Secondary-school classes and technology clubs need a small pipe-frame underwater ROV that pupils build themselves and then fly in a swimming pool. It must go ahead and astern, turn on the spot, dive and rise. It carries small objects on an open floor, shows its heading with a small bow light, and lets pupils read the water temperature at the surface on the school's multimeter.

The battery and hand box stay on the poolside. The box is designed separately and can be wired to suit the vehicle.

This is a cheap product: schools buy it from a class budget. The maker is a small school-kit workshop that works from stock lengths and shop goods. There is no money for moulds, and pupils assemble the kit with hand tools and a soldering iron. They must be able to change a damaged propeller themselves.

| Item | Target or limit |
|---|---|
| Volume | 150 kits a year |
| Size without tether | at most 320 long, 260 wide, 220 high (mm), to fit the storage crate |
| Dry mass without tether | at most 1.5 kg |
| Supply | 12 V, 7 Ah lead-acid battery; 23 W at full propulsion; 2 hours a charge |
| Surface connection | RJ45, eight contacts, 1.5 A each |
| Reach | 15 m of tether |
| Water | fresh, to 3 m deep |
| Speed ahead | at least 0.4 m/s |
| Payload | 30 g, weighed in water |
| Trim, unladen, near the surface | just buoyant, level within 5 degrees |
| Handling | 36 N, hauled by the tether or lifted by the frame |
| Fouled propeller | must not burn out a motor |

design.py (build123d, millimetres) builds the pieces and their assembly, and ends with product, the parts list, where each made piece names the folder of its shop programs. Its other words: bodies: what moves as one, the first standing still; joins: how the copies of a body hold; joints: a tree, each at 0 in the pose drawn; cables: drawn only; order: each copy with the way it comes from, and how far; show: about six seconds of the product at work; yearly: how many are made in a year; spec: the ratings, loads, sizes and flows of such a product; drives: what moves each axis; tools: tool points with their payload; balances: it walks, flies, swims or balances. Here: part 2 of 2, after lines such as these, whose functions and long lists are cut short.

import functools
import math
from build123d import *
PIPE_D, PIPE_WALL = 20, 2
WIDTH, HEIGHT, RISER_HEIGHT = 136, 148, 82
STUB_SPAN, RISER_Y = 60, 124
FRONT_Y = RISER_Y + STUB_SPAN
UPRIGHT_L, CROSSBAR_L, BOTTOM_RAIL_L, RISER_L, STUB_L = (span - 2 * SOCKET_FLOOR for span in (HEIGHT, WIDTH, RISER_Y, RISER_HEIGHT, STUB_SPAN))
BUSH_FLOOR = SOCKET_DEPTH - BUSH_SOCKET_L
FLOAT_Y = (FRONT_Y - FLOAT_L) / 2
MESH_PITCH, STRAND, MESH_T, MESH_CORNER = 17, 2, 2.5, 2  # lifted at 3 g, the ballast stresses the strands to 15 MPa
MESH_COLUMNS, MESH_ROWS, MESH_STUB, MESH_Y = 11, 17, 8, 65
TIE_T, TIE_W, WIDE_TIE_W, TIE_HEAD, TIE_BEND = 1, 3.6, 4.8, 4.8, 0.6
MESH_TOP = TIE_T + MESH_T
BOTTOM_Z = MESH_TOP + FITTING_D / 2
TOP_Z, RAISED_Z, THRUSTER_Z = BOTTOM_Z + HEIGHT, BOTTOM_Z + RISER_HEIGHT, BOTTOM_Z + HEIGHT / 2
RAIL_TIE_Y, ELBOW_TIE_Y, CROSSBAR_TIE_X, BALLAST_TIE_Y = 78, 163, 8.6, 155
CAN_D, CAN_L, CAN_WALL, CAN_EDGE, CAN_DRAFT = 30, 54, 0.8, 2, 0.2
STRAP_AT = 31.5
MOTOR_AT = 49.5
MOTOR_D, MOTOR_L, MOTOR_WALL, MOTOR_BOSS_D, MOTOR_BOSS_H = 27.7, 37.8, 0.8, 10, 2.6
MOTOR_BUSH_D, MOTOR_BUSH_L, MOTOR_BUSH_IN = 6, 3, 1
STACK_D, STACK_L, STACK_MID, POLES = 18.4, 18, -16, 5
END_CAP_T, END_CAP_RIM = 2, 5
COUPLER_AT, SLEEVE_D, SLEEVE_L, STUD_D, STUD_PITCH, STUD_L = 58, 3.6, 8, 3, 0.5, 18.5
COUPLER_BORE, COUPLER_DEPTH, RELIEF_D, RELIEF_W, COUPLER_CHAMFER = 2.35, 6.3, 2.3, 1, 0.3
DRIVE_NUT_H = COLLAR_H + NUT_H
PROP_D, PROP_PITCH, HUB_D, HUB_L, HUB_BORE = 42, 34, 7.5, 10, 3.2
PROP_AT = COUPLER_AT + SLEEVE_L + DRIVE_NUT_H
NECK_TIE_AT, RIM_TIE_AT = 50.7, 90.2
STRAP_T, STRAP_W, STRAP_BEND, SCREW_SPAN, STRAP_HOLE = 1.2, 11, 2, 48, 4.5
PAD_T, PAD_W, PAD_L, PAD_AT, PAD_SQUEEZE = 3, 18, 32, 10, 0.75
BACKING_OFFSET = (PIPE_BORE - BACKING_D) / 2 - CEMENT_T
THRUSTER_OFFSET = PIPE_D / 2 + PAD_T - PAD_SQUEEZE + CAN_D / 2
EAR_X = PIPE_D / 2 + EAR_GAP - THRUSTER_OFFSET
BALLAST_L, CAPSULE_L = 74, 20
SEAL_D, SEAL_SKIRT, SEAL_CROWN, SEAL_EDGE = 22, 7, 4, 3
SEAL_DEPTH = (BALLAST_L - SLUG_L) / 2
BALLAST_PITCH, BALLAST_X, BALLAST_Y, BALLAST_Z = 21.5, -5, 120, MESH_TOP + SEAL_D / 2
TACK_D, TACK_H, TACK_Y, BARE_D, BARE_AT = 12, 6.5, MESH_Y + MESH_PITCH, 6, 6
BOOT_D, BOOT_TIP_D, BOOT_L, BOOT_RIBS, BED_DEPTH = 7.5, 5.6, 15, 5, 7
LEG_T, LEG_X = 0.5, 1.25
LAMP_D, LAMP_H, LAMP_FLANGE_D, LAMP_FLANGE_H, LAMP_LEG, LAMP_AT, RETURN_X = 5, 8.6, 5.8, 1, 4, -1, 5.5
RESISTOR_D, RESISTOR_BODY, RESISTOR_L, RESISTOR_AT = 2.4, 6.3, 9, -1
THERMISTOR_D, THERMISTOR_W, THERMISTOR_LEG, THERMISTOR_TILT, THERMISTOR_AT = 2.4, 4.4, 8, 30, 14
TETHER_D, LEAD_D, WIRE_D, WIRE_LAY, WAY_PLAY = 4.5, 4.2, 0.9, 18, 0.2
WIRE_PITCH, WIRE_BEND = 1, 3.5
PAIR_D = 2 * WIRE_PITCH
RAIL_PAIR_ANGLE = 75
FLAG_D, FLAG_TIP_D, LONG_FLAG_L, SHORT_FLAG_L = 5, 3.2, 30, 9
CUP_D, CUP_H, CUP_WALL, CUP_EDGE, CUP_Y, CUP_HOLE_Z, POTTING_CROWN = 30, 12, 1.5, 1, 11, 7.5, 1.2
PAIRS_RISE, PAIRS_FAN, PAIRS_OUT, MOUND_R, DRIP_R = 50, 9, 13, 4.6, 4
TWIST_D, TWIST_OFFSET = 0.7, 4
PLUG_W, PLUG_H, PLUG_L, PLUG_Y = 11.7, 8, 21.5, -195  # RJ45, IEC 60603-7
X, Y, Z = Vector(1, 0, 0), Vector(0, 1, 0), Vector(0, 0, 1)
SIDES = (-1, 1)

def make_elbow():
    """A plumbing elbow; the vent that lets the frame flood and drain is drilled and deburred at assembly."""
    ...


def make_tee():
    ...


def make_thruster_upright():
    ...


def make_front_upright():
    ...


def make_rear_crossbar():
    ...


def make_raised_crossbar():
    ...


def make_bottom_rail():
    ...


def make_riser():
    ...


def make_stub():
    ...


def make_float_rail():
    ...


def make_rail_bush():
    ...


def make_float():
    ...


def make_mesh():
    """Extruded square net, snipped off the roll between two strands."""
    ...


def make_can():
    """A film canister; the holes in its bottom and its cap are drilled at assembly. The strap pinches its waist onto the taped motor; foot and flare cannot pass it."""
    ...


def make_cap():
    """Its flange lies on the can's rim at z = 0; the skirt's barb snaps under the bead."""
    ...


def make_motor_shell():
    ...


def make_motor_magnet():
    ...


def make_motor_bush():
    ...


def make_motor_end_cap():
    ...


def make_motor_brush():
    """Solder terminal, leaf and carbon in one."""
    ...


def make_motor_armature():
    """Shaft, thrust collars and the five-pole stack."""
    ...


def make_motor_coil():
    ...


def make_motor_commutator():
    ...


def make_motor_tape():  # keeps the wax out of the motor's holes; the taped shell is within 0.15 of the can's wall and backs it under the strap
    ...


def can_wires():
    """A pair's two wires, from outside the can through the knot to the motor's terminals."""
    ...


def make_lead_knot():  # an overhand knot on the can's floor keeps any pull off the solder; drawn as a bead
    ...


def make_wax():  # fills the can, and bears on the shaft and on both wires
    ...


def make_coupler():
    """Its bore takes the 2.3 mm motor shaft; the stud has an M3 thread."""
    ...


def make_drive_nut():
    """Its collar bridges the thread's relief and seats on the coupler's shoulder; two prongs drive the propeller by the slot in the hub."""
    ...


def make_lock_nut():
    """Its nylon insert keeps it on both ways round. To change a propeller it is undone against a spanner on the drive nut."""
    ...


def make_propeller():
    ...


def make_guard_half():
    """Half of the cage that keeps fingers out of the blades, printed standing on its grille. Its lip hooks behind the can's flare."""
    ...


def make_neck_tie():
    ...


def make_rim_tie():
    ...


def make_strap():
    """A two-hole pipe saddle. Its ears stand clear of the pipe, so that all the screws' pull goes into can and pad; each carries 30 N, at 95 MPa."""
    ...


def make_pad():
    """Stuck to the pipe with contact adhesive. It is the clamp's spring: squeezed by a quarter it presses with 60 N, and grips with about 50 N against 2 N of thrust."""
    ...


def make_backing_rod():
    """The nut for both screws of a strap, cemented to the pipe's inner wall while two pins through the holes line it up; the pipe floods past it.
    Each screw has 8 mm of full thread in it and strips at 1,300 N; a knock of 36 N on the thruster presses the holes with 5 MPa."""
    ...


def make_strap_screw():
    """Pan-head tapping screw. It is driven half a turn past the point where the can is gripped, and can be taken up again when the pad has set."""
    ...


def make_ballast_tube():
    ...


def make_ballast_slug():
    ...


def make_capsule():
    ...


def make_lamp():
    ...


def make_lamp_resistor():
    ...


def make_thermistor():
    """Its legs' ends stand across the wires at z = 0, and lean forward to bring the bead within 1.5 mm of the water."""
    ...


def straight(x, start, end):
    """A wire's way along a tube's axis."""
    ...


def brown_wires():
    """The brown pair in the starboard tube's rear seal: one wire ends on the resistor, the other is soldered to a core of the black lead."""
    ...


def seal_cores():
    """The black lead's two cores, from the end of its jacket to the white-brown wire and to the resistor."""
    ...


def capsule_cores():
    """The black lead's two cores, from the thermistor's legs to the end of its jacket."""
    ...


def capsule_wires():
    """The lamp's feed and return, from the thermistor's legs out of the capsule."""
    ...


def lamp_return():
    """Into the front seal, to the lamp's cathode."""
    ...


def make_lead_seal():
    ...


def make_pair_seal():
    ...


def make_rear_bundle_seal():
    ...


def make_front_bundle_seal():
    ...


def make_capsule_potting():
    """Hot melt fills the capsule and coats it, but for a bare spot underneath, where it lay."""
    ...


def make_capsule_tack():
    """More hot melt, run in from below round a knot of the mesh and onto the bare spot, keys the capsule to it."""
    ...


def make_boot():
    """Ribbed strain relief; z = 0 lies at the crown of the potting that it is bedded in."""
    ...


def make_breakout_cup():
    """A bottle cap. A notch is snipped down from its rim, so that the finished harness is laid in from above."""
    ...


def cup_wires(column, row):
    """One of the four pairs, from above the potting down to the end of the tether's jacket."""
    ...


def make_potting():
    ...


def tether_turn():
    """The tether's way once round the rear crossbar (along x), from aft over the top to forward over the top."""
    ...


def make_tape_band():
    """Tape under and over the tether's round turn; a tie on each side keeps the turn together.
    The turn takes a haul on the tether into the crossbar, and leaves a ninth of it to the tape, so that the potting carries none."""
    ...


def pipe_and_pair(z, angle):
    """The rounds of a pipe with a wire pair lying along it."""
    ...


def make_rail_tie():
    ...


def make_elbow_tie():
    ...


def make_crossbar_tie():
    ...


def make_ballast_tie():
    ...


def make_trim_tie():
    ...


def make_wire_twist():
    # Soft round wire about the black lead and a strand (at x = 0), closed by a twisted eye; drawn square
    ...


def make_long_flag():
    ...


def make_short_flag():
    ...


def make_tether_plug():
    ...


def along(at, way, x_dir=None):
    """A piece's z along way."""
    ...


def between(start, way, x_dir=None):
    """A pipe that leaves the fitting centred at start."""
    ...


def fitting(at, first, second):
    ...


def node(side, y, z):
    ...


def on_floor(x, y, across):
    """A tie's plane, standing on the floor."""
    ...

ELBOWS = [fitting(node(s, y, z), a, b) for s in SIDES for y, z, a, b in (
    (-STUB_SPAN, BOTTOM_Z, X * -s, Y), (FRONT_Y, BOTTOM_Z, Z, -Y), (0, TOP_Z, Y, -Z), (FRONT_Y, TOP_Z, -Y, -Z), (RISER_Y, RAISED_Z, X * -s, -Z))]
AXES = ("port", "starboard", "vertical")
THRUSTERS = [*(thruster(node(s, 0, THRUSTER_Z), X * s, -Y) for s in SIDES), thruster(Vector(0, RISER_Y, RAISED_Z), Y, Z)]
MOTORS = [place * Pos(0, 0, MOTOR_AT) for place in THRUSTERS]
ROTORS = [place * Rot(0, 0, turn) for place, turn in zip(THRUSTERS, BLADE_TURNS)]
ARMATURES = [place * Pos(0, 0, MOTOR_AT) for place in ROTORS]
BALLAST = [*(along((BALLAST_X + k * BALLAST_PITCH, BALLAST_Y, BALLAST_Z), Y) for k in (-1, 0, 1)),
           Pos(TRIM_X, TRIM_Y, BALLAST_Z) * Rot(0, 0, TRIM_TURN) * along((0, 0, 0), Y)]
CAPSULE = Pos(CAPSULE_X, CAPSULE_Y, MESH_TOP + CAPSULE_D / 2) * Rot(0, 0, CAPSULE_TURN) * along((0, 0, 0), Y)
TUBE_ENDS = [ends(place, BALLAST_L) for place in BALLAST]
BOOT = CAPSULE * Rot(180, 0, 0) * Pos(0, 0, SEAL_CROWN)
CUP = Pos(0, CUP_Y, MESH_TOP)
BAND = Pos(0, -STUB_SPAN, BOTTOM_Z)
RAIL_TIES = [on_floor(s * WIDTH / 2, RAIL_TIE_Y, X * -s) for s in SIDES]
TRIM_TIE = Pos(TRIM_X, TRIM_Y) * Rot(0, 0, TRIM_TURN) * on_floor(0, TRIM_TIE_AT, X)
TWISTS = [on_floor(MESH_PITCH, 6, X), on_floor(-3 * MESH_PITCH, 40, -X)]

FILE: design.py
BLUE_FLAG, GREEN_FLAG, ORANGE_FLAG = (along(at, Vector(way).normalized()) for at, way in (
    ((-51, 83, 27), (1, -1, 0)), ((29, 77, 28), (-5, -1, 0)), ((40, 109, 44), (-2, -9, -3))))

if __name__ == "__main__":
    elbow, tee, stub, bush, propeller = make_elbow(), make_tee(), make_stub(), make_rail_bush(), make_propeller()
    assembly = Compound(children=[
        *[place * elbow for place in ELBOWS],  # Elbow
        *[fitting(node(s, y, BOTTOM_Z), Y * -s, Z) * tee for s in SIDES for y in (0, RISER_Y)],  # Tee
        *[between(node(s, y, BOTTOM_Z), Y) * stub for s in SIDES for y in (-STUB_SPAN, RISER_Y)],  # Stub
        *[between(node(s, 0, BOTTOM_Z), Y) * make_bottom_rail() for s in SIDES],  # Bottom rail
        *[between(node(s, 0, BOTTOM_Z), Z, X * s) * make_thruster_upright() for s in SIDES],  # Thruster upright
        *[between(node(s, FRONT_Y, BOTTOM_Z), Z) * make_front_upright() for s in SIDES],  # Front upright
        *[between(node(s, RISER_Y, BOTTOM_Z), Z) * make_riser() for s in SIDES],  # Riser
        between(node(-1, -STUB_SPAN, BOTTOM_Z), X) * make_rear_crossbar(),  # Rear crossbar-1
        between(node(-1, RISER_Y, RAISED_Z), X, Y) * make_raised_crossbar(),  # Raised crossbar-1
        *[between(node(s, y, TOP_Z), way) * bush for s in SIDES for y, way in ((0, Y), (FRONT_Y, -Y))],  # Rail bush
        *[between(node(s, BUSH_FLOOR, TOP_Z), Y) * make_float_rail() for s in SIDES],  # Float rail
        *[along(node(s, FLOAT_Y, TOP_Z), Y) * make_float() for s in SIDES],  # Float
        Pos(0, MESH_Y, TIE_T) * make_mesh(),  # Mesh-1
        *[place * make_can() for place in THRUSTERS],  # Can
        *[place * Pos(0, 0, CAN_L) * make_cap() for place in THRUSTERS],  # Cap
        *[place * make_wax() for place in THRUSTERS],  # Wax
        *[place * make_lead_knot() for place in THRUSTERS],  # Lead knot
        *[place * make_motor_tape() for place in MOTORS],  # Motor tape
        *[place * make_motor_shell() for place in MOTORS],  # Motor shell
        *[place * make_motor_end_cap() for place in MOTORS],  # Motor end cap
        *[place * Rot(0, 0, turn) * make_motor_magnet() for place in MOTORS for turn in (0, 180)],  # Motor magnet
        *[place * Rot(0, 0, turn) * make_motor_brush() for place in MOTORS for turn in (0, 180)],  # Motor brush
        *[place * Pos(0, 0, z) * make_motor_bush() for place in MOTORS for z in (-MOTOR_BUSH_IN, END_CAP_T - MOTOR_L - MOTOR_BUSH_L)],  # Motor bush
        *[place * make_motor_armature() for place in ARMATURES],  # Motor armature
        *[place * Rot(0, 0, k * 360 / POLES) * make_motor_coil() for place in ARMATURES for k in range(POLES)],  # Motor coil
        *[place * make_motor_commutator() for place in ARMATURES],  # Motor commutator
        *[place * Pos(0, 0, COUPLER_AT) * make_coupler() for place in ROTORS],  # Coupler
        *[place * Pos(0, 0, PROP_AT - DRIVE_NUT_H) * make_drive_nut() for place in ROTORS],  # Drive nut
        *[place * Pos(0, 0, PROP_AT) * propeller for place in ROTORS],  # Propeller
        *[place * Pos(0, 0, PROP_AT + HUB_L) * make_lock_nut() for place in ROTORS],  # Lock nut
        *[place * Rot(0, 0, turn) * make_guard_half() for place in THRUSTERS for turn in (0, 180)],  # Guard half
        *[place * Pos(0, 0, NECK_TIE_AT) * make_neck_tie() for place in THRUSTERS],  # Neck tie
        *[place * Pos(0, 0, RIM_TIE_AT) * make_rim_tie() for place in THRUSTERS],  # Rim tie
        *[place * along((-CAN_D / 2, 0, PAD_AT), -X, Z) * make_pad() for place in THRUSTERS],  # Pad
        *[place * Pos(BACKING_OFFSET - THRUSTER_OFFSET, 0, STRAP_AT) * Rot(90, 0, 0) * make_backing_rod() for place in THRUSTERS],  # Backing rod
        *[place * Pos(0, 0, STRAP_AT) * make_strap() for place in THRUSTERS],  # Strap
        *[place * along((EAR_X + STRAP_T, s * SCREW_SPAN / 2, STRAP_AT), X) * make_strap_screw() for place in THRUSTERS for s in SIDES],  # Strap screw
        *[place * make_ballast_tube() for place in BALLAST],  # Ballast tube
        *[place * Pos(0, 0, SEAL_DEPTH) * make_ballast_slug() for place in BALLAST],  # Ballast slug
        TUBE_ENDS[1][0] * make_rear_bundle_seal(),  # Rear bundle seal-1
        TUBE_ENDS[1][1] * make_front_bundle_seal(),  # Front bundle seal-1
        TUBE_ENDS[0][1] * Pos(0, 0, LAMP_AT) * make_lamp(),  # Lamp-1
        TUBE_ENDS[3][1] * make_lead_seal(),  # Lead seal-1
        TUBE_ENDS[3][0] * make_pair_seal(),  # Pair seal-1
        TUBE_ENDS[3][0] * Pos(LEG_X, 0, RESISTOR_AT) * make_lamp_resistor(),  # Lamp resistor-1
        CAPSULE * make_capsule(),  # Capsule-1
        CAPSULE * Pos(0, 0, THERMISTOR_AT) * make_thermistor(),  # Thermistor-1
        CAPSULE * make_capsule_potting(),  # Capsule potting-1
        Pos(0, TACK_Y) * make_capsule_tack(),  # Capsule tack-1
        BOOT * make_boot(),  # Boot-1
        CUP * make_breakout_cup(),  # Breakout cup-1
        CUP * make_potting(),  # Potting-1
        BAND * make_tape_band(),  # Tape band-1
        *[place * make_rail_tie() for place in RAIL_TIES],  # Rail tie
        *[on_floor(s * WIDTH / 2, ELBOW_TIE_Y, X * -s) * make_elbow_tie() for s in SIDES],  # Elbow tie
        *[on_floor(s * CROSSBAR_TIE_X, -STUB_SPAN, Y) * make_crossbar_tie() for s in SIDES],  # Crossbar tie
        on_floor(0, BALLAST_TIE_Y, X) * make_ballast_tie(),  # Ballast tie-1
        TRIM_TIE * make_trim_tie(),  # Trim tie-1
        *[place * make_wire_twist() for place in TWISTS],  # Wire twist
        ORANGE_FLAG * make_long_flag(),  # Long flag-1
        *[place * make_short_flag() for place in (BLUE_FLAG, GREEN_FLAG)],  # Short flag
        Pos(0, PLUG_Y, 0) * make_tether_plug(),  # Tether plug-1
    ])


# ---------------------------------------------------------------- wiring

def point(place, x, y, z):
    return (place * Pos(x, y, z)).position


def heading(place, x, y, z):
    return (point(place, x, y, z) - place.position).normalized()


def cable(d, finish, stations):
    return {"d": d, "finish": finish, "through": [["frame", [round(v, 2) for v in at], [round(v, 3) for v in way]] for at, way in stations]}


def stations_on(curve, step=12):
    steps = max(round(curve.length / step), 1)
    return [(curve @ (k / steps), curve % (k / steps)) for k in range(steps + 1)]


def smooth(points, first, last, step=12):
    """Stations on a smooth curve through points."""
    return stations_on(Spline(*points, tangents=(first, last), tangent_scalars=(1, 1)), step)


def single_wire(finish, start, points, end):
    """A wire that comes out of one potting along start, runs through points, and goes into another along end."""
    between_pottings = smooth([start @ 1, *points, end @ 0], start % 1, end % 0, 3)
    return cable(WIRE_D, finish, stations_on(start, 3) + between_pottings[1:-1] + stations_on(end, 1.5 if len(end.edges()) > 1 else 12))


def twisted_pair(colour, start, start_wires, points, end, end_wires):
    """A coloured and a white wire that come out of one potting, twist round each other through points, and go into another."""
    first, last = [start * path for path in start_wires], [end * path for path in end_wires]
    (leaves, out), (arrives, inward) = (((pair[0] @ 0 + pair[1] @ 0) / 2, pair[0] % 0) for pair in (first, last))
    curve = Spline(leaves, *points, arrives, tangents=(-out, inward), tangent_scalars=(1, 1))
    turns = round(curve.length / WIRE_LAY)
    steps, side, frames = 4 * turns + 2, first[0] @ 0 - leaves, []
    for k in range(steps + 1):
        at, way = curve @ (k / steps), curve % (k / steps)
        side = (side - way * side.dot(way)).normalized()
        frames.append((at, way, side))
    goal = last[0] @ 0 - arrives
    twist = 2 * math.pi * turns + math.atan2(inward.dot(side.cross(goal)), side.dot(goal))
    wires = []
    for sign, finish, head, tail in zip((1, -1), (colour, "white plastic"), first, last):
        stations = [(head @ (k / 8), -(head % (k / 8))) for k in range(8, -1, -1)]
        for k, (at, way, side) in enumerate(frames[1:-1], 1):
            arm = (side * math.cos(twist * k / steps) + way.cross(side) * math.sin(twist * k / steps)) * (sign * WIRE_PITCH / 2)
            stations.append((at + arm, (way + way.cross(arm) * (twist / curve.length)).normalized()))
        wires.append(cable(WIRE_D, finish, stations + [(tail @ (k / 8), tail % (k / 8)) for k in range(9)]))
    return wires


def two_core_lead(jacket, start, start_cores, end, end_cores):
    """A sheathed lead whose red and black cores lie side by side in it, and stand out at both ends."""
    cores = [cable(WIRE_D, finish, [(start * head @ 0, start * head % 0), *((at + Z.cross(way).normalized() * side * LEG_X, way) for at, way in jacket), (end * tail @ 1, end * tail % 1)])
             for side, finish, head, tail in zip(SIDES, ("#c0281e plastic", "black plastic"), start_cores, end_cores)]
    return [cable(LEAD_D, "black rubber", jacket), *cores]


def under_tie(place, z, angle, way):
    """A pair's way along a pipe, under the tie that keeps its slack from the propellers."""
    x, y, _ = pipe_and_pair(z, angle)[1]
    return [point(place, x, y, 0) + heading(place, 0, 0, way * k) * 4 if k else point(place, x, y, 0) for k in (-1, 0, 1)]


def through_flag(place, length):
    """A pair's way through its marking tape."""
    return [point(place, 0, 0, length * k / 4) for k in range(5)]


LEAD_Z = MESH_TOP + LEAD_D / 2 + WAY_PLAY
TURN_IN, TURN_COIL, TURN_OUT = (BAND * edge for edge in tether_turn())
TETHER = [*smooth([(0, PLUG_Y - PLUG_L / 2 + 0.5, PLUG_H / 2), (0, PLUG_Y + 3, PLUG_H / 2), (2, -162, 4.5), (3, -130, 9), (0, -100, 15), TURN_IN @ 0], Y, TURN_IN % 0),
          *stations_on(TURN_COIL, 6),
          *smooth([TURN_OUT @ 1, (2, -25, 13), point(CUP, 0, -CUP_D / 2 - DRIP_R, CUP_HOLE_Z), point(CUP, 0, -CUP_D / 4, CUP_HOLE_Z), point(CUP, 0, 0, CUP_HOLE_Z)], TURN_OUT % 1, Y)]
BLUE_PAIR = [(-93, 38, 86), (-84, 50, 62), (-71, 62, 37), *under_tie(RAIL_TIES[0], BOTTOM_Z, RAIL_PAIR_ANGLE, -1), (-59, 88, 28), *through_flag(BLUE_FLAG, SHORT_FLAG_L),
             (-35, 71, 27), (-22, 71, 28), (-9, 85, 31), (-14, 102, 36), (-29, 112, 44), (-43, 107, 50), (-44, 88, 45), (-27, 63, 33), (-11, 44, 28)]
GREEN_PAIR = [(93, 38, 86), (84, 53, 60), (71, 63, 37), *under_tie(RAIL_TIES[1], BOTTOM_Z, RAIL_PAIR_ANGLE, 1), (57, 87, 28), (43, 80, 29),
              *through_flag(GREEN_FLAG, SHORT_FLAG_L), (14, 76, 31), (10, 84, 36), (-10, 96, 40), (-38, 98, 44), (-50, 86, 40), (-33, 66, 28), (-8, 46, 23)]
GROOVE_X = BALLAST_X + BALLAST_PITCH / 2
ORANGE_PAIR = [(0, 152, 59), (2, 159, 45), (5, 165, 31), *((GROOVE_X, BALLAST_TIE_Y + k, BALLAST_Z + PIPE_D / 2 - PAIR_D) for k in (4, -4)), (12, 143, 29), (26, 137, 35), (39, 124, 45),
               *through_flag(ORANGE_FLAG, LONG_FLAG_L), (29, 71, 33), (18, 68, 37), (8, 78, 42), (3, 97, 46), (-11, 112, 52), (-28, 108, 55), (-38, 93, 51),
               (-30, 75, 42), (-16, 66, 36), (-5, 44, 31)]
BLACK_LEAD = [*(point(BOOT, 0, 0, z) for z in (-BED_DEPTH, 0, BOOT_L / 2, BOOT_L, BOOT_L + 3)), (19, 34, 8), (MESH_PITCH + TWIST_OFFSET, 6, LEAD_Z), (16, -15, LEAD_Z),
              (2, -31, LEAD_Z), (-24, -39, LEAD_Z), (-42, -33, LEAD_Z), (-52, -17, LEAD_Z), (-54, 8, LEAD_Z), (-3 * MESH_PITCH - TWIST_OFFSET, 40, LEAD_Z),
              (-49, 70, LEAD_Z), (-43, 98, LEAD_Z), (-42, 125, 6), (-42, 152, 6), (-43, 176, 6), (-37, 196, 6), (-17, 202, 6), (11, 202, 6), (29, 196, 6), (37, 178, 6),
              (37, 155, 6), (34, 126, 6), (19, 111, 6), (0, 109, 6), (-20, 108, 7), (-37, 115, 12), (-43, 135, 17), (-43, 160, 14), (-46, 183, 11), (-39, 201, 9), (-19, 207, 6),
              (12, 207, 6), (33, 200, 7), (43, 181, 10), (45, 155, 13), *(point(TUBE_ENDS[3][1], 0, 0, z) for z in (20, SEAL_CROWN))]
JACKET = [*smooth(BLACK_LEAD, heading(BOOT, 0, 0, 1), heading(TUBE_ENDS[3][1], 0, 0, -1), 8), *stations_on(TUBE_ENDS[3][1] * straight(0, SEAL_CROWN, SEAL_DEPTH - BALLAST_L))[1:]]
LAMP_RETURN = [(-8, 107, 18), (-15, 114, 24), (-18, 124, 23), (-18, 140, 21.5), (-18, 170, 21.5), (-18, 188, 23), (-18.5, 198, 24), (-20, 203.5, 19.5)]

CABLES = [
    cable(TETHER_D, "#2f7fd6 plastic", TETHER),  # 15 m long, drawn cut short
    *twisted_pair("#2f62b0 plastic", THRUSTERS[0], can_wires(), BLUE_PAIR, CUP, cup_wires(-1, 1)),
    *twisted_pair("#3f9d62 plastic", THRUSTERS[1], can_wires(), GREEN_PAIR, CUP, cup_wires(-1, -1)),
    *twisted_pair("#e0652d plastic", THRUSTERS[2], can_wires(), ORANGE_PAIR, CUP, cup_wires(1, 1)),
    *twisted_pair("#6b4430 plastic", TUBE_ENDS[3][0], brown_wires(), [(29, 22, 16), (18, 27, 20), (7, 31, 23)], CUP, cup_wires(1, -1)),
    *two_core_lead(JACKET, CAPSULE, capsule_cores(), TUBE_ENDS[3][0], seal_cores()),
    single_wire("#2f62b0 plastic", CAPSULE * capsule_wires()[0], [(-12, 106, 15.5), (-22, 108.5, 15)],
                TUBE_ENDS[0][0] * straight(-LEG_X, SEAL_CROWN + 1, LAMP_LEG - LAMP_AT - BALLAST_L)),
    single_wire("#8a4a2a plastic", CAPSULE * capsule_wires()[1], LAMP_RETURN, TUBE_ENDS[0][1] * lamp_return()),
]


# ---------------------------------------------------------------- product

def made(name, material, finish, **more):
    return {name: {"folder": name.lower().replace(" ", "_"), "material": material, "finish": finish, **more}}


def bought(name, sold_as, material, finish, grams, **more):
    return {name: {"bought": sold_as, "material": material, "finish": finish, "grams": grams, **more}}


def thread(male, start, end):
    return [{"male": male, "d": STUD_D, "pitch": STUD_PITCH, "from": [0, 0, start], "to": [0, 0, end]}]


def put(*copies, way=None, travel=40, **more):
    return {"put": list(copies), **({"from": list(way), "travel": travel} if way else {}), **more}


def copies(name, group, each):
    """The copies of a piece that belong to one side or thruster, counted from 1."""
    return [f"{name}-{(group - 1) * each + k + 1}" for k in range(each)]


def rotor(n):
    return [f"Motor armature-{n}", f"Motor commutator-{n}", *copies("Motor coil", n, POLES)]


def stator(n):
    return [f"Motor shell-{n}", f"Motor end cap-{n}", *(c for part in ("magnet", "brush", "bush") for c in copies(f"Motor {part}", n, 2))]


def side_joins(n):
    corner, front, top_rear, top_front, inward = copies("Elbow", n, 5)
    (rear_tee, riser_tee), (rear_stub, front_stub), (rear_bush, front_bush) = (copies(name, n, 2) for name in ("Tee", "Stub", "Rail bush"))
    cemented = {rear_stub: (corner, rear_tee), front_stub: (riser_tee, front), f"Bottom rail-{n}": (rear_tee, riser_tee), f"Thruster upright-{n}": (rear_tee, top_rear),
                f"Front upright-{n}": (front, top_front), f"Riser-{n}": (riser_tee, inward), "Rear crossbar-1": (corner,), "Raised crossbar-1": (inward,),
                rear_bush: (top_rear,), front_bush: (top_front,), f"Float rail-{n}": (rear_bush, front_bush)}
    tied = {f"Rail tie-{n}": f"Bottom rail-{n}", f"Elbow tie-{n}": front, f"Crossbar tie-{n}": "Tape band-1"}
    return [*([pipe, other, "glue"] for pipe, others in cemented.items() for other in others), [f"Float rail-{n}", f"Float-{n}", "press"],
            *([tie, other, "tie"] for tie, held in tied.items() for other in (held, "Mesh-1")), [f"Wire twist-{n}", "Mesh-1", "tie"]]


def thruster_joins(n):
    # The screws draw the strap down, and so clamp can and pad against the pipe.
    # The drive nut is thread-locked to the coupler; the lock nut is left free, so that the propeller comes off.
    pipe = THRUSTER_PIPES[n - 1]
    return [[f"Backing rod-{n}", pipe, "glue"], [f"Pad-{n}", pipe, "glue"],
            [f"Cap-{n}", f"Can-{n}", "snap"], [f"Motor tape-{n}", f"Motor shell-{n}", "glue"],
            [f"Coupler-{n}", f"Motor armature-{n}", "glue"], [f"Drive nut-{n}", f"Coupler-{n}", "glue"],
            # The guard's halves hook behind the can's flare, and two ties hold them shut
            *([f"{tie}-{n}", half, "tie"] for tie in ("Neck tie", "Rim tie") for half in copies("Guard half", n, 2))]


def backed_pipe(n):
    """The backing rod goes into a thruster's pipe while that is still open."""
    return {"group": f"thruster pipe {n}", "steps": [put(THRUSTER_PIPES[n - 1]), put(f"Backing rod-{n}", way=heading(THRUSTERS[n - 1], 0, 1, 0), travel=UPRIGHT_L)]}


def side_steps(n):
    corner, front, top_rear, top_front, inward = copies("Elbow", n, 5)
    (rear_tee, riser_tee), (rear_stub, front_stub), (rear_bush, front_bush) = (copies(name, n, 2) for name in ("Tee", "Stub", "Rail bush"))
    top = [put(top_rear), put(rear_bush, way=Y), put(f"Float rail-{n}", way=Y), put(f"Float-{n}", way=Y, travel=140), put(front_bush, way=Y), put(top_front, way=Y)]
    return [{"group": f"top rail {n}", "steps": top},
            {"group": f"side {n}", "steps": [
                put(corner), *(put(c, way=Y) for c in (rear_stub, rear_tee, f"Bottom rail-{n}", riser_tee, front_stub, front)),
                put(f"@thruster pipe {n}", way=Z), put(f"Riser-{n}", f"Front upright-{n}", way=Z), put(inward, way=Z), put(f"@top rail {n}", way=Z)]}]


def thruster_steps(n):
    shaft, out = heading(THRUSTERS[n - 1], 0, 0, 1), heading(THRUSTERS[n - 1], 1, 0, 0)
    return [{"group": f"motor {n}", "steps": [put(*stator(n), *rotor(n)), put(f"Motor tape-{n}", in_place="wound")]},
            {"group": f"thruster {n}", "steps": [
                put(f"Can-{n}"), put(f"Lead knot-{n}", way=shaft, travel=60), put(f"@motor {n}", way=shaft, travel=60),
                put(f"Wax-{n}", in_place="poured"),
                *(put(f"{name}-{n}", way=shaft, travel=25) for name in ("Cap", "Coupler", "Drive nut", "Propeller", "Lock nut")),
                *(put(half, way=out * s, travel=40) for half, s in zip(copies("Guard half", n, 2), (1, -1))),
                put(f"Neck tie-{n}", f"Rim tie-{n}", in_place="tied")]},
            put(f"Pad-{n}", way=out), put(f"@thruster {n}", way=out, travel=60), put(f"Strap-{n}", way=out, travel=60), put(*copies("Strap screw", n, 2), way=out, travel=20)]


def sealed(group, tubes, part, way):
    """Slugs go into their tubes, the wires are drawn through and soldered to the part, and hot melt closes the ends."""
    axis = heading(BALLAST[tubes[0] - 1], 0, 0, 1)
    return {"group": group, "steps": [put(*(f"Ballast tube-{n}" for n in tubes)), put(*(f"Ballast slug-{n}" for n in tubes), way=axis, travel=BALLAST_L),
                                      put(part, way=axis * way), put(*SEALS[f"Ballast tube-{tubes[0]}"], in_place="poured")]}


THRUSTER_PIPES = ("Thruster upright-1", "Thruster upright-2", "Raised crossbar-1")
SEALS = {**{f"Ballast tube-{n}": ("Rear bundle seal-1", "Front bundle seal-1") for n in (1, 2, 3)}, "Ballast tube-4": ("Pair seal-1", "Lead seal-1"),
         "Lamp-1": ("Front bundle seal-1",), "Lamp resistor-1": ("Pair seal-1",),
         **{part: ("Capsule potting-1",) for part in ("Capsule-1", "Thermistor-1", "Boot-1", "Capsule tack-1")}}
GREEN, GREY, MELT, NYLON = "#48a860 plastic", "#303238 plastic", "#7fb083 plastic", "#e4e4dc plastic"
MOTOR = "brushed DC motor, 385 size, 12 V 0.7 A, 5500 rpm, 2.3 mm shaft"
TURN = 360

product = {
    "name": "Pipe-frame student ROV",
    "yearly": 150,
    "pieces": {
        **bought("Elbow", "PVC-U solvent-cement elbow 90 degrees, ISO 727, for 20 mm pipe", "PVC", GREY, 16),
        **bought("Tee", "PVC-U solvent-cement tee, ISO 727, for 20 mm pipe", "PVC", GREY, 23),
        **made("Stub", "PVC", GREEN), **made("Bottom rail", "PVC", GREEN), **made("Riser", "PVC", GREEN),
        **made("Thruster upright", "PVC", GREEN), **made("Front upright", "PVC", GREEN),
        **made("Rear crossbar", "PVC", GREEN), **made("Raised crossbar", "PVC", GREEN),
        **made("Rail bush", "PVC", GREY), **made("Backing rod", "PVC", GREY), **made("Float rail", "PVC", "#17508f plastic"),
        # Pool noodle, closed-cell polyethylene of 30 kg/m3: 9 g a float, for which the slugs are sized.
        **made("Float", "foam", "#45c4a8 foam"),
        **bought("Mesh", "extruded square plastic net, 15 mm openings, from the roll", "PP", "#eceeea plastic", 26),
        **made("Pad", "rubber EPDM", "black rubber"),
        **made("Guard half", "ABS", "#e8c33a plastic"),
        **made("Ballast tube", "PVC", GREEN), **made("Ballast slug", "mild steel S235", "steel"), **made("Capsule", "PVC", GREEN),
        **bought("Can", "35 mm film canister", "HDPE", "#d3cbb4 plastic", 5), **bought("Cap", "snap lid of a 35 mm film canister", "LDPE", "#1f2022 plastic", 1.2),
        **bought("Coupler", "model-boat shaft adapter, 2.3 mm bore to M3", "stainless steel 316", "stainless steel", 1.5, threads=thread(True, SLEEVE_L + RELIEF_W, SLEEVE_L + STUD_L)),
        **bought("Drive nut", "model-boat drive dog M3", "brass", "brass", 0.6, threads=thread(False, 0, DRIVE_NUT_H)),
        **bought("Propeller", "model-boat propeller, two blades, 42 x 34, left-hand, slotted hub, 3.2 mm bore", "PA6", "#e6e6e6 plastic", 1),
        **bought("Strap", "ribbed two-hole pipe saddle 30 mm", "galvanised steel DX51D", "zinc steel", 9.5),
        **bought("Breakout cup", "bottle cap 30 x 12", "HDPE", "#1f8be0 plastic", 2.2),
        **bought("Motor shell", MOTOR, "steel", "zinc steel", 23), **bought("Motor magnet", MOTOR, "ferrite", "dark grey paint", 10.5),
        **bought("Motor end cap", MOTOR, "PA6", "white plastic", 2), **bought("Motor brush", MOTOR, "brass", "brass", 0.3),
        **bought("Motor bush", MOTOR, "sintered bronze", "bronze", 0.5), **bought("Motor armature", MOTOR, "steel", "steel", 20),
        **bought("Motor coil", MOTOR, "copper", "copper", 1.5), **bought("Motor commutator", MOTOR, "copper", "copper", 0.5),
        **bought("Motor tape", "vinyl insulating tape, one layer", "PVC", "black plastic", 1),
        **bought("Wax", "soft sealing wax, potting compound", "wax", "#c9a868 plastic", 11),
        **bought("Lead knot", "Cat 5e wire pair, knotted", "HDPE", "white plastic", 0.1),  # part of the tether, not a piece of its own
        "Lock nut": {"bought": "ISO10511 M3", "material": "brass", "finish": "brass"},
        "Strap screw": {"bought": "TAPPING 3.5x19", "material": "stainless steel 316", "finish": "stainless steel"},
        "Lamp": {"bought": "LED 5", "finish": "clear", "grams": 0.3},  # white, 3.1 V, 20 mA
        **bought("Lamp resistor", "metal film resistor 470 ohm 0.6 W", "ceramic", "#4f86c0 paint", 0.2),
        **bought("Thermistor", "NTC thermistor 10 kohm, epoxy bead", "resin", "black plastic", 0.1),
        **bought("Lead seal", "hot-melt potting resin, round the black lead", "resin", MELT, 3.8), **bought("Pair seal", "hot-melt potting resin, round the brown pair", "resin", MELT, 4),
        **bought("Capsule potting", "hot-melt potting resin, in and over the capsule", "resin", MELT, 8.3),
        **bought("Capsule tack", "hot-melt potting resin, run through the mesh", "resin", MELT, 0.3),
        **bought("Rear bundle seal", "hot-melt potting resin, over three tubes, aft", "resin", MELT, 12.1),
        **bought("Front bundle seal", "hot-melt potting resin, over three tubes, forward", "resin", MELT, 12),
        **bought("Potting", "clear hot-melt potting compound", "resin", "#8fc0e8 plastic", 6),
        **bought("Boot", "ribbed strain relief boot for 4.2 mm cable", "rubber", "black rubber", 0.5),
        **bought("Tape band", "vinyl insulating tape, wound under and over the tether", "PVC", "black plastic", 7),
        **bought("Rail tie", "cable tie 3.6 x 140", "PA6", NYLON, 0.3), **bought("Elbow tie", "cable tie 3.6 x 150", "PA6", NYLON, 0.4),
        **bought("Crossbar tie", "cable tie 3.6 x 150, for the crossbar", "PA6", NYLON, 0.4), **bought("Ballast tie", "cable tie 4.8 x 250", "PA6", NYLON, 1),
        **bought("Trim tie", "cable tie 4.8 x 160", "PA6", NYLON, 0.5),
        **bought("Neck tie", "cable tie 3.6 x 200", "PA6", NYLON, 0.7), **bought("Rim tie", "cable tie 3.6 x 280", "PA6", NYLON, 1),
        **bought("Long flag", "cloth marking tape, 30 wide", "fabric", "#cfc596 fabric", 0.3), **bought("Short flag", "cloth marking tape, 9 wide", "fabric", "#cfc596 fabric", 0.1),
        **bought("Wire twist", "coated tie wire 0.7", "copper", "#3a2620 plastic", 0.1),
        **bought("Tether plug", "RJ45 plug 8P8C", "PC", "clear", 1.5),
    },
    "bodies": {"frame": [], **{f"{name} rotor": [*rotor(n), *(f"{piece}-{n}" for piece in ("Coupler", "Drive nut", "Propeller", "Lock nut"))] for n, name in enumerate(AXES, 1)}},
    "joins": [
        *side_joins(1), *side_joins(2),
        *thruster_joins(1), *thruster_joins(2), *thruster_joins(3),
        *([plug, part, "glue"] for part, plugs in SEALS.items() for plug in plugs),
        ["Tape band-1", "Rear crossbar-1", "glue"],
        *(["Ballast tie-1", held, "tie"] for held in ("Ballast tube-1", "Ballast tube-3", "Mesh-1")),
        ["Trim tie-1", "Ballast tube-4", "tie"], ["Trim tie-1", "Mesh-1", "tie"],
    ],
    "joints": [{"name": name, "type": "hinge", "on": "frame", "moves": f"{name} rotor", "at": list(point(place, 0, 0, MOTOR_AT)), "axis": list(heading(place, 0, 0, 1))}
               for name, place in zip(AXES, THRUSTERS)],
    # Direct drive; the winding suits the propeller: 0.02 N m an ampere, 6.5 ohms, 0.07 A and 5,500 rpm in air, rated 0.012 N m at 0.7 A.
    # In water, behind the tether's 2.5 ohms: 3,000 rpm, 0.011 N m, 0.64 A, 2.6 W in the winding and 2 N of thrust, of which the guard leaves about 1.7 N. Stalled, it is held to 0.7 A and 0.0126 N m.
    "drives": [{"joint": name, "by": [f"Motor shell-{n}", f"Motor armature-{n}"], "rated": 0.012, "peak": 0.0126, "speed": 33000, "brake": False} for n, name in enumerate(AXES, 1)],
    "tools": [{"on": "Mesh-1", "at": [0, 49, MESH_TOP], "payload_kg": 0.03}],
    "balances": True,
    # Supply: one rail, 12 V 7 Ah lead-acid battery, 1.9 A with all three motors, 2.1 A at most. Battery and hand box stay at the surface, behind the RJ45 plug (1.5 A a contact).
    # The plus lead has a 3 A fuse and the main switch, which stops all three drives.
    # Ahead of its reversing switch each motor has a latching current limiter in the box (electronic fuse TPS259630), set to the motor's rated 0.7 A.
    # A running motor (0.64 A) passes it; a start or reversal is limited for 0.1 s. With a fouled propeller the winding takes 3.2 W, no more than at its rated load,
    # and the limiter, which takes 4 W, latches off within seconds, as on a short, until the main switch is cycled.
    # Port motor: reversing toggle, plug pins 4 and 5, blue pair. Starboard motor: reversing toggle, pins 3 and 6, green pair.
    # Vertical motor: two changeover buttons, pins 1 and 2, orange pair. Each pair is 15 m of 24 AWG.
    # Lamp: toggle, pins 7 and 8, brown pair, 470 ohm resistor in the starboard tube (0.17 W), two-core black lead, capsule, blue feed through the port tube,
    # white LED in that tube's front seal (19 mA), brown return. It shows the pilot where the bow points
    # Water temperature: the 10 kohm thermistor in the capsule lies across the lamp. Switched off, the toggle lays the pair on two sockets for an ohmmeter,
    # whose 1 V is too low for the LED: it reads the thermistor and 472 ohms
    # No brake or encoder; the released switches stop the motors.
    "cables": CABLES,
    "order": [
        # The frame is fitted dry and marked, then cemented joint by joint on a flat board
        backed_pipe(1), backed_pipe(2), backed_pipe(3), *side_steps(1), *side_steps(2),
        put("@side 1"), put("Rear crossbar-1", way=X), put("@thruster pipe 3", way=X), put("@side 2", way=X),
        *thruster_steps(1), *thruster_steps(2), *thruster_steps(3),
        # The tether takes its turn round the rear crossbar before its plug is crimped on
        put("Tape band-1", in_place="wound"), put("Mesh-1", way=-Z),
        put("Rail tie-1", "Rail tie-2", "Elbow tie-1", "Elbow tie-2", "Crossbar tie-1", "Crossbar tie-2", in_place="tied"),
        sealed("bundle", (1, 2, 3), "Lamp-1", 1), sealed("trim weight", (4,), "Lamp resistor-1", -1),
        put("@bundle", way=Y, travel=100), put("@trim weight", way=Z, travel=30), put("Ballast tie-1", "Trim tie-1", in_place="tied"),
        {"group": "capsule", "steps": [put("Capsule-1"), put("Thermistor-1", way=heading(CAPSULE, 0, 0, 1)), put("Boot-1", way=heading(BOOT, 0, 0, 1)),
                                       put("Capsule potting-1", in_place="poured")]},
        put("@capsule", way=Z, travel=30), put("Capsule tack-1", in_place="poured"), put("Wire twist-1", "Wire twist-2", in_place="tied"),
        put("Long flag-1", "Short flag-1", "Short flag-2", in_place="wound"),
        # The tether's end is lifted, the cup set under it, and the jacket laid into the notch
        put("Breakout cup-1", way=Z), put("Potting-1", in_place="poured"), put("Tether plug-1", way=-Y),
    ],
    "show": [
        {"light": True, "seconds": 0.5},
        {"move": {"port": 4 * TURN, "starboard": 4 * TURN}, "seconds": 1.5, "steady": True},
        {"move": {"port": 8 * TURN, "starboard": 0}, "seconds": 1.5, "steady": True},
        {"move": {"vertical": 4 * TURN}, "seconds": 1.5, "steady": True},
        {"move": {"port": 4 * TURN, "starboard": -4 * TURN, "vertical": 0}, "seconds": 1.5, "steady": True},
    ],
    "spec": {"grams": 1340, "volts": 12, "watts": 23,
             "loads": [{"on": "Can-2", "newtons": 2.2, "way": [0, 1, 0]}, {"on": "Can-3", "newtons": 2.2, "way": [0, 0, -1]},  # thrust
                       {"on": "Rear crossbar-1", "newtons": 36, "way": [0, -1, 0]}, {"on": "Float rail-1", "newtons": 36, "way": [0, 0, 1]}]},  # hauled or lifted at 3 g
}
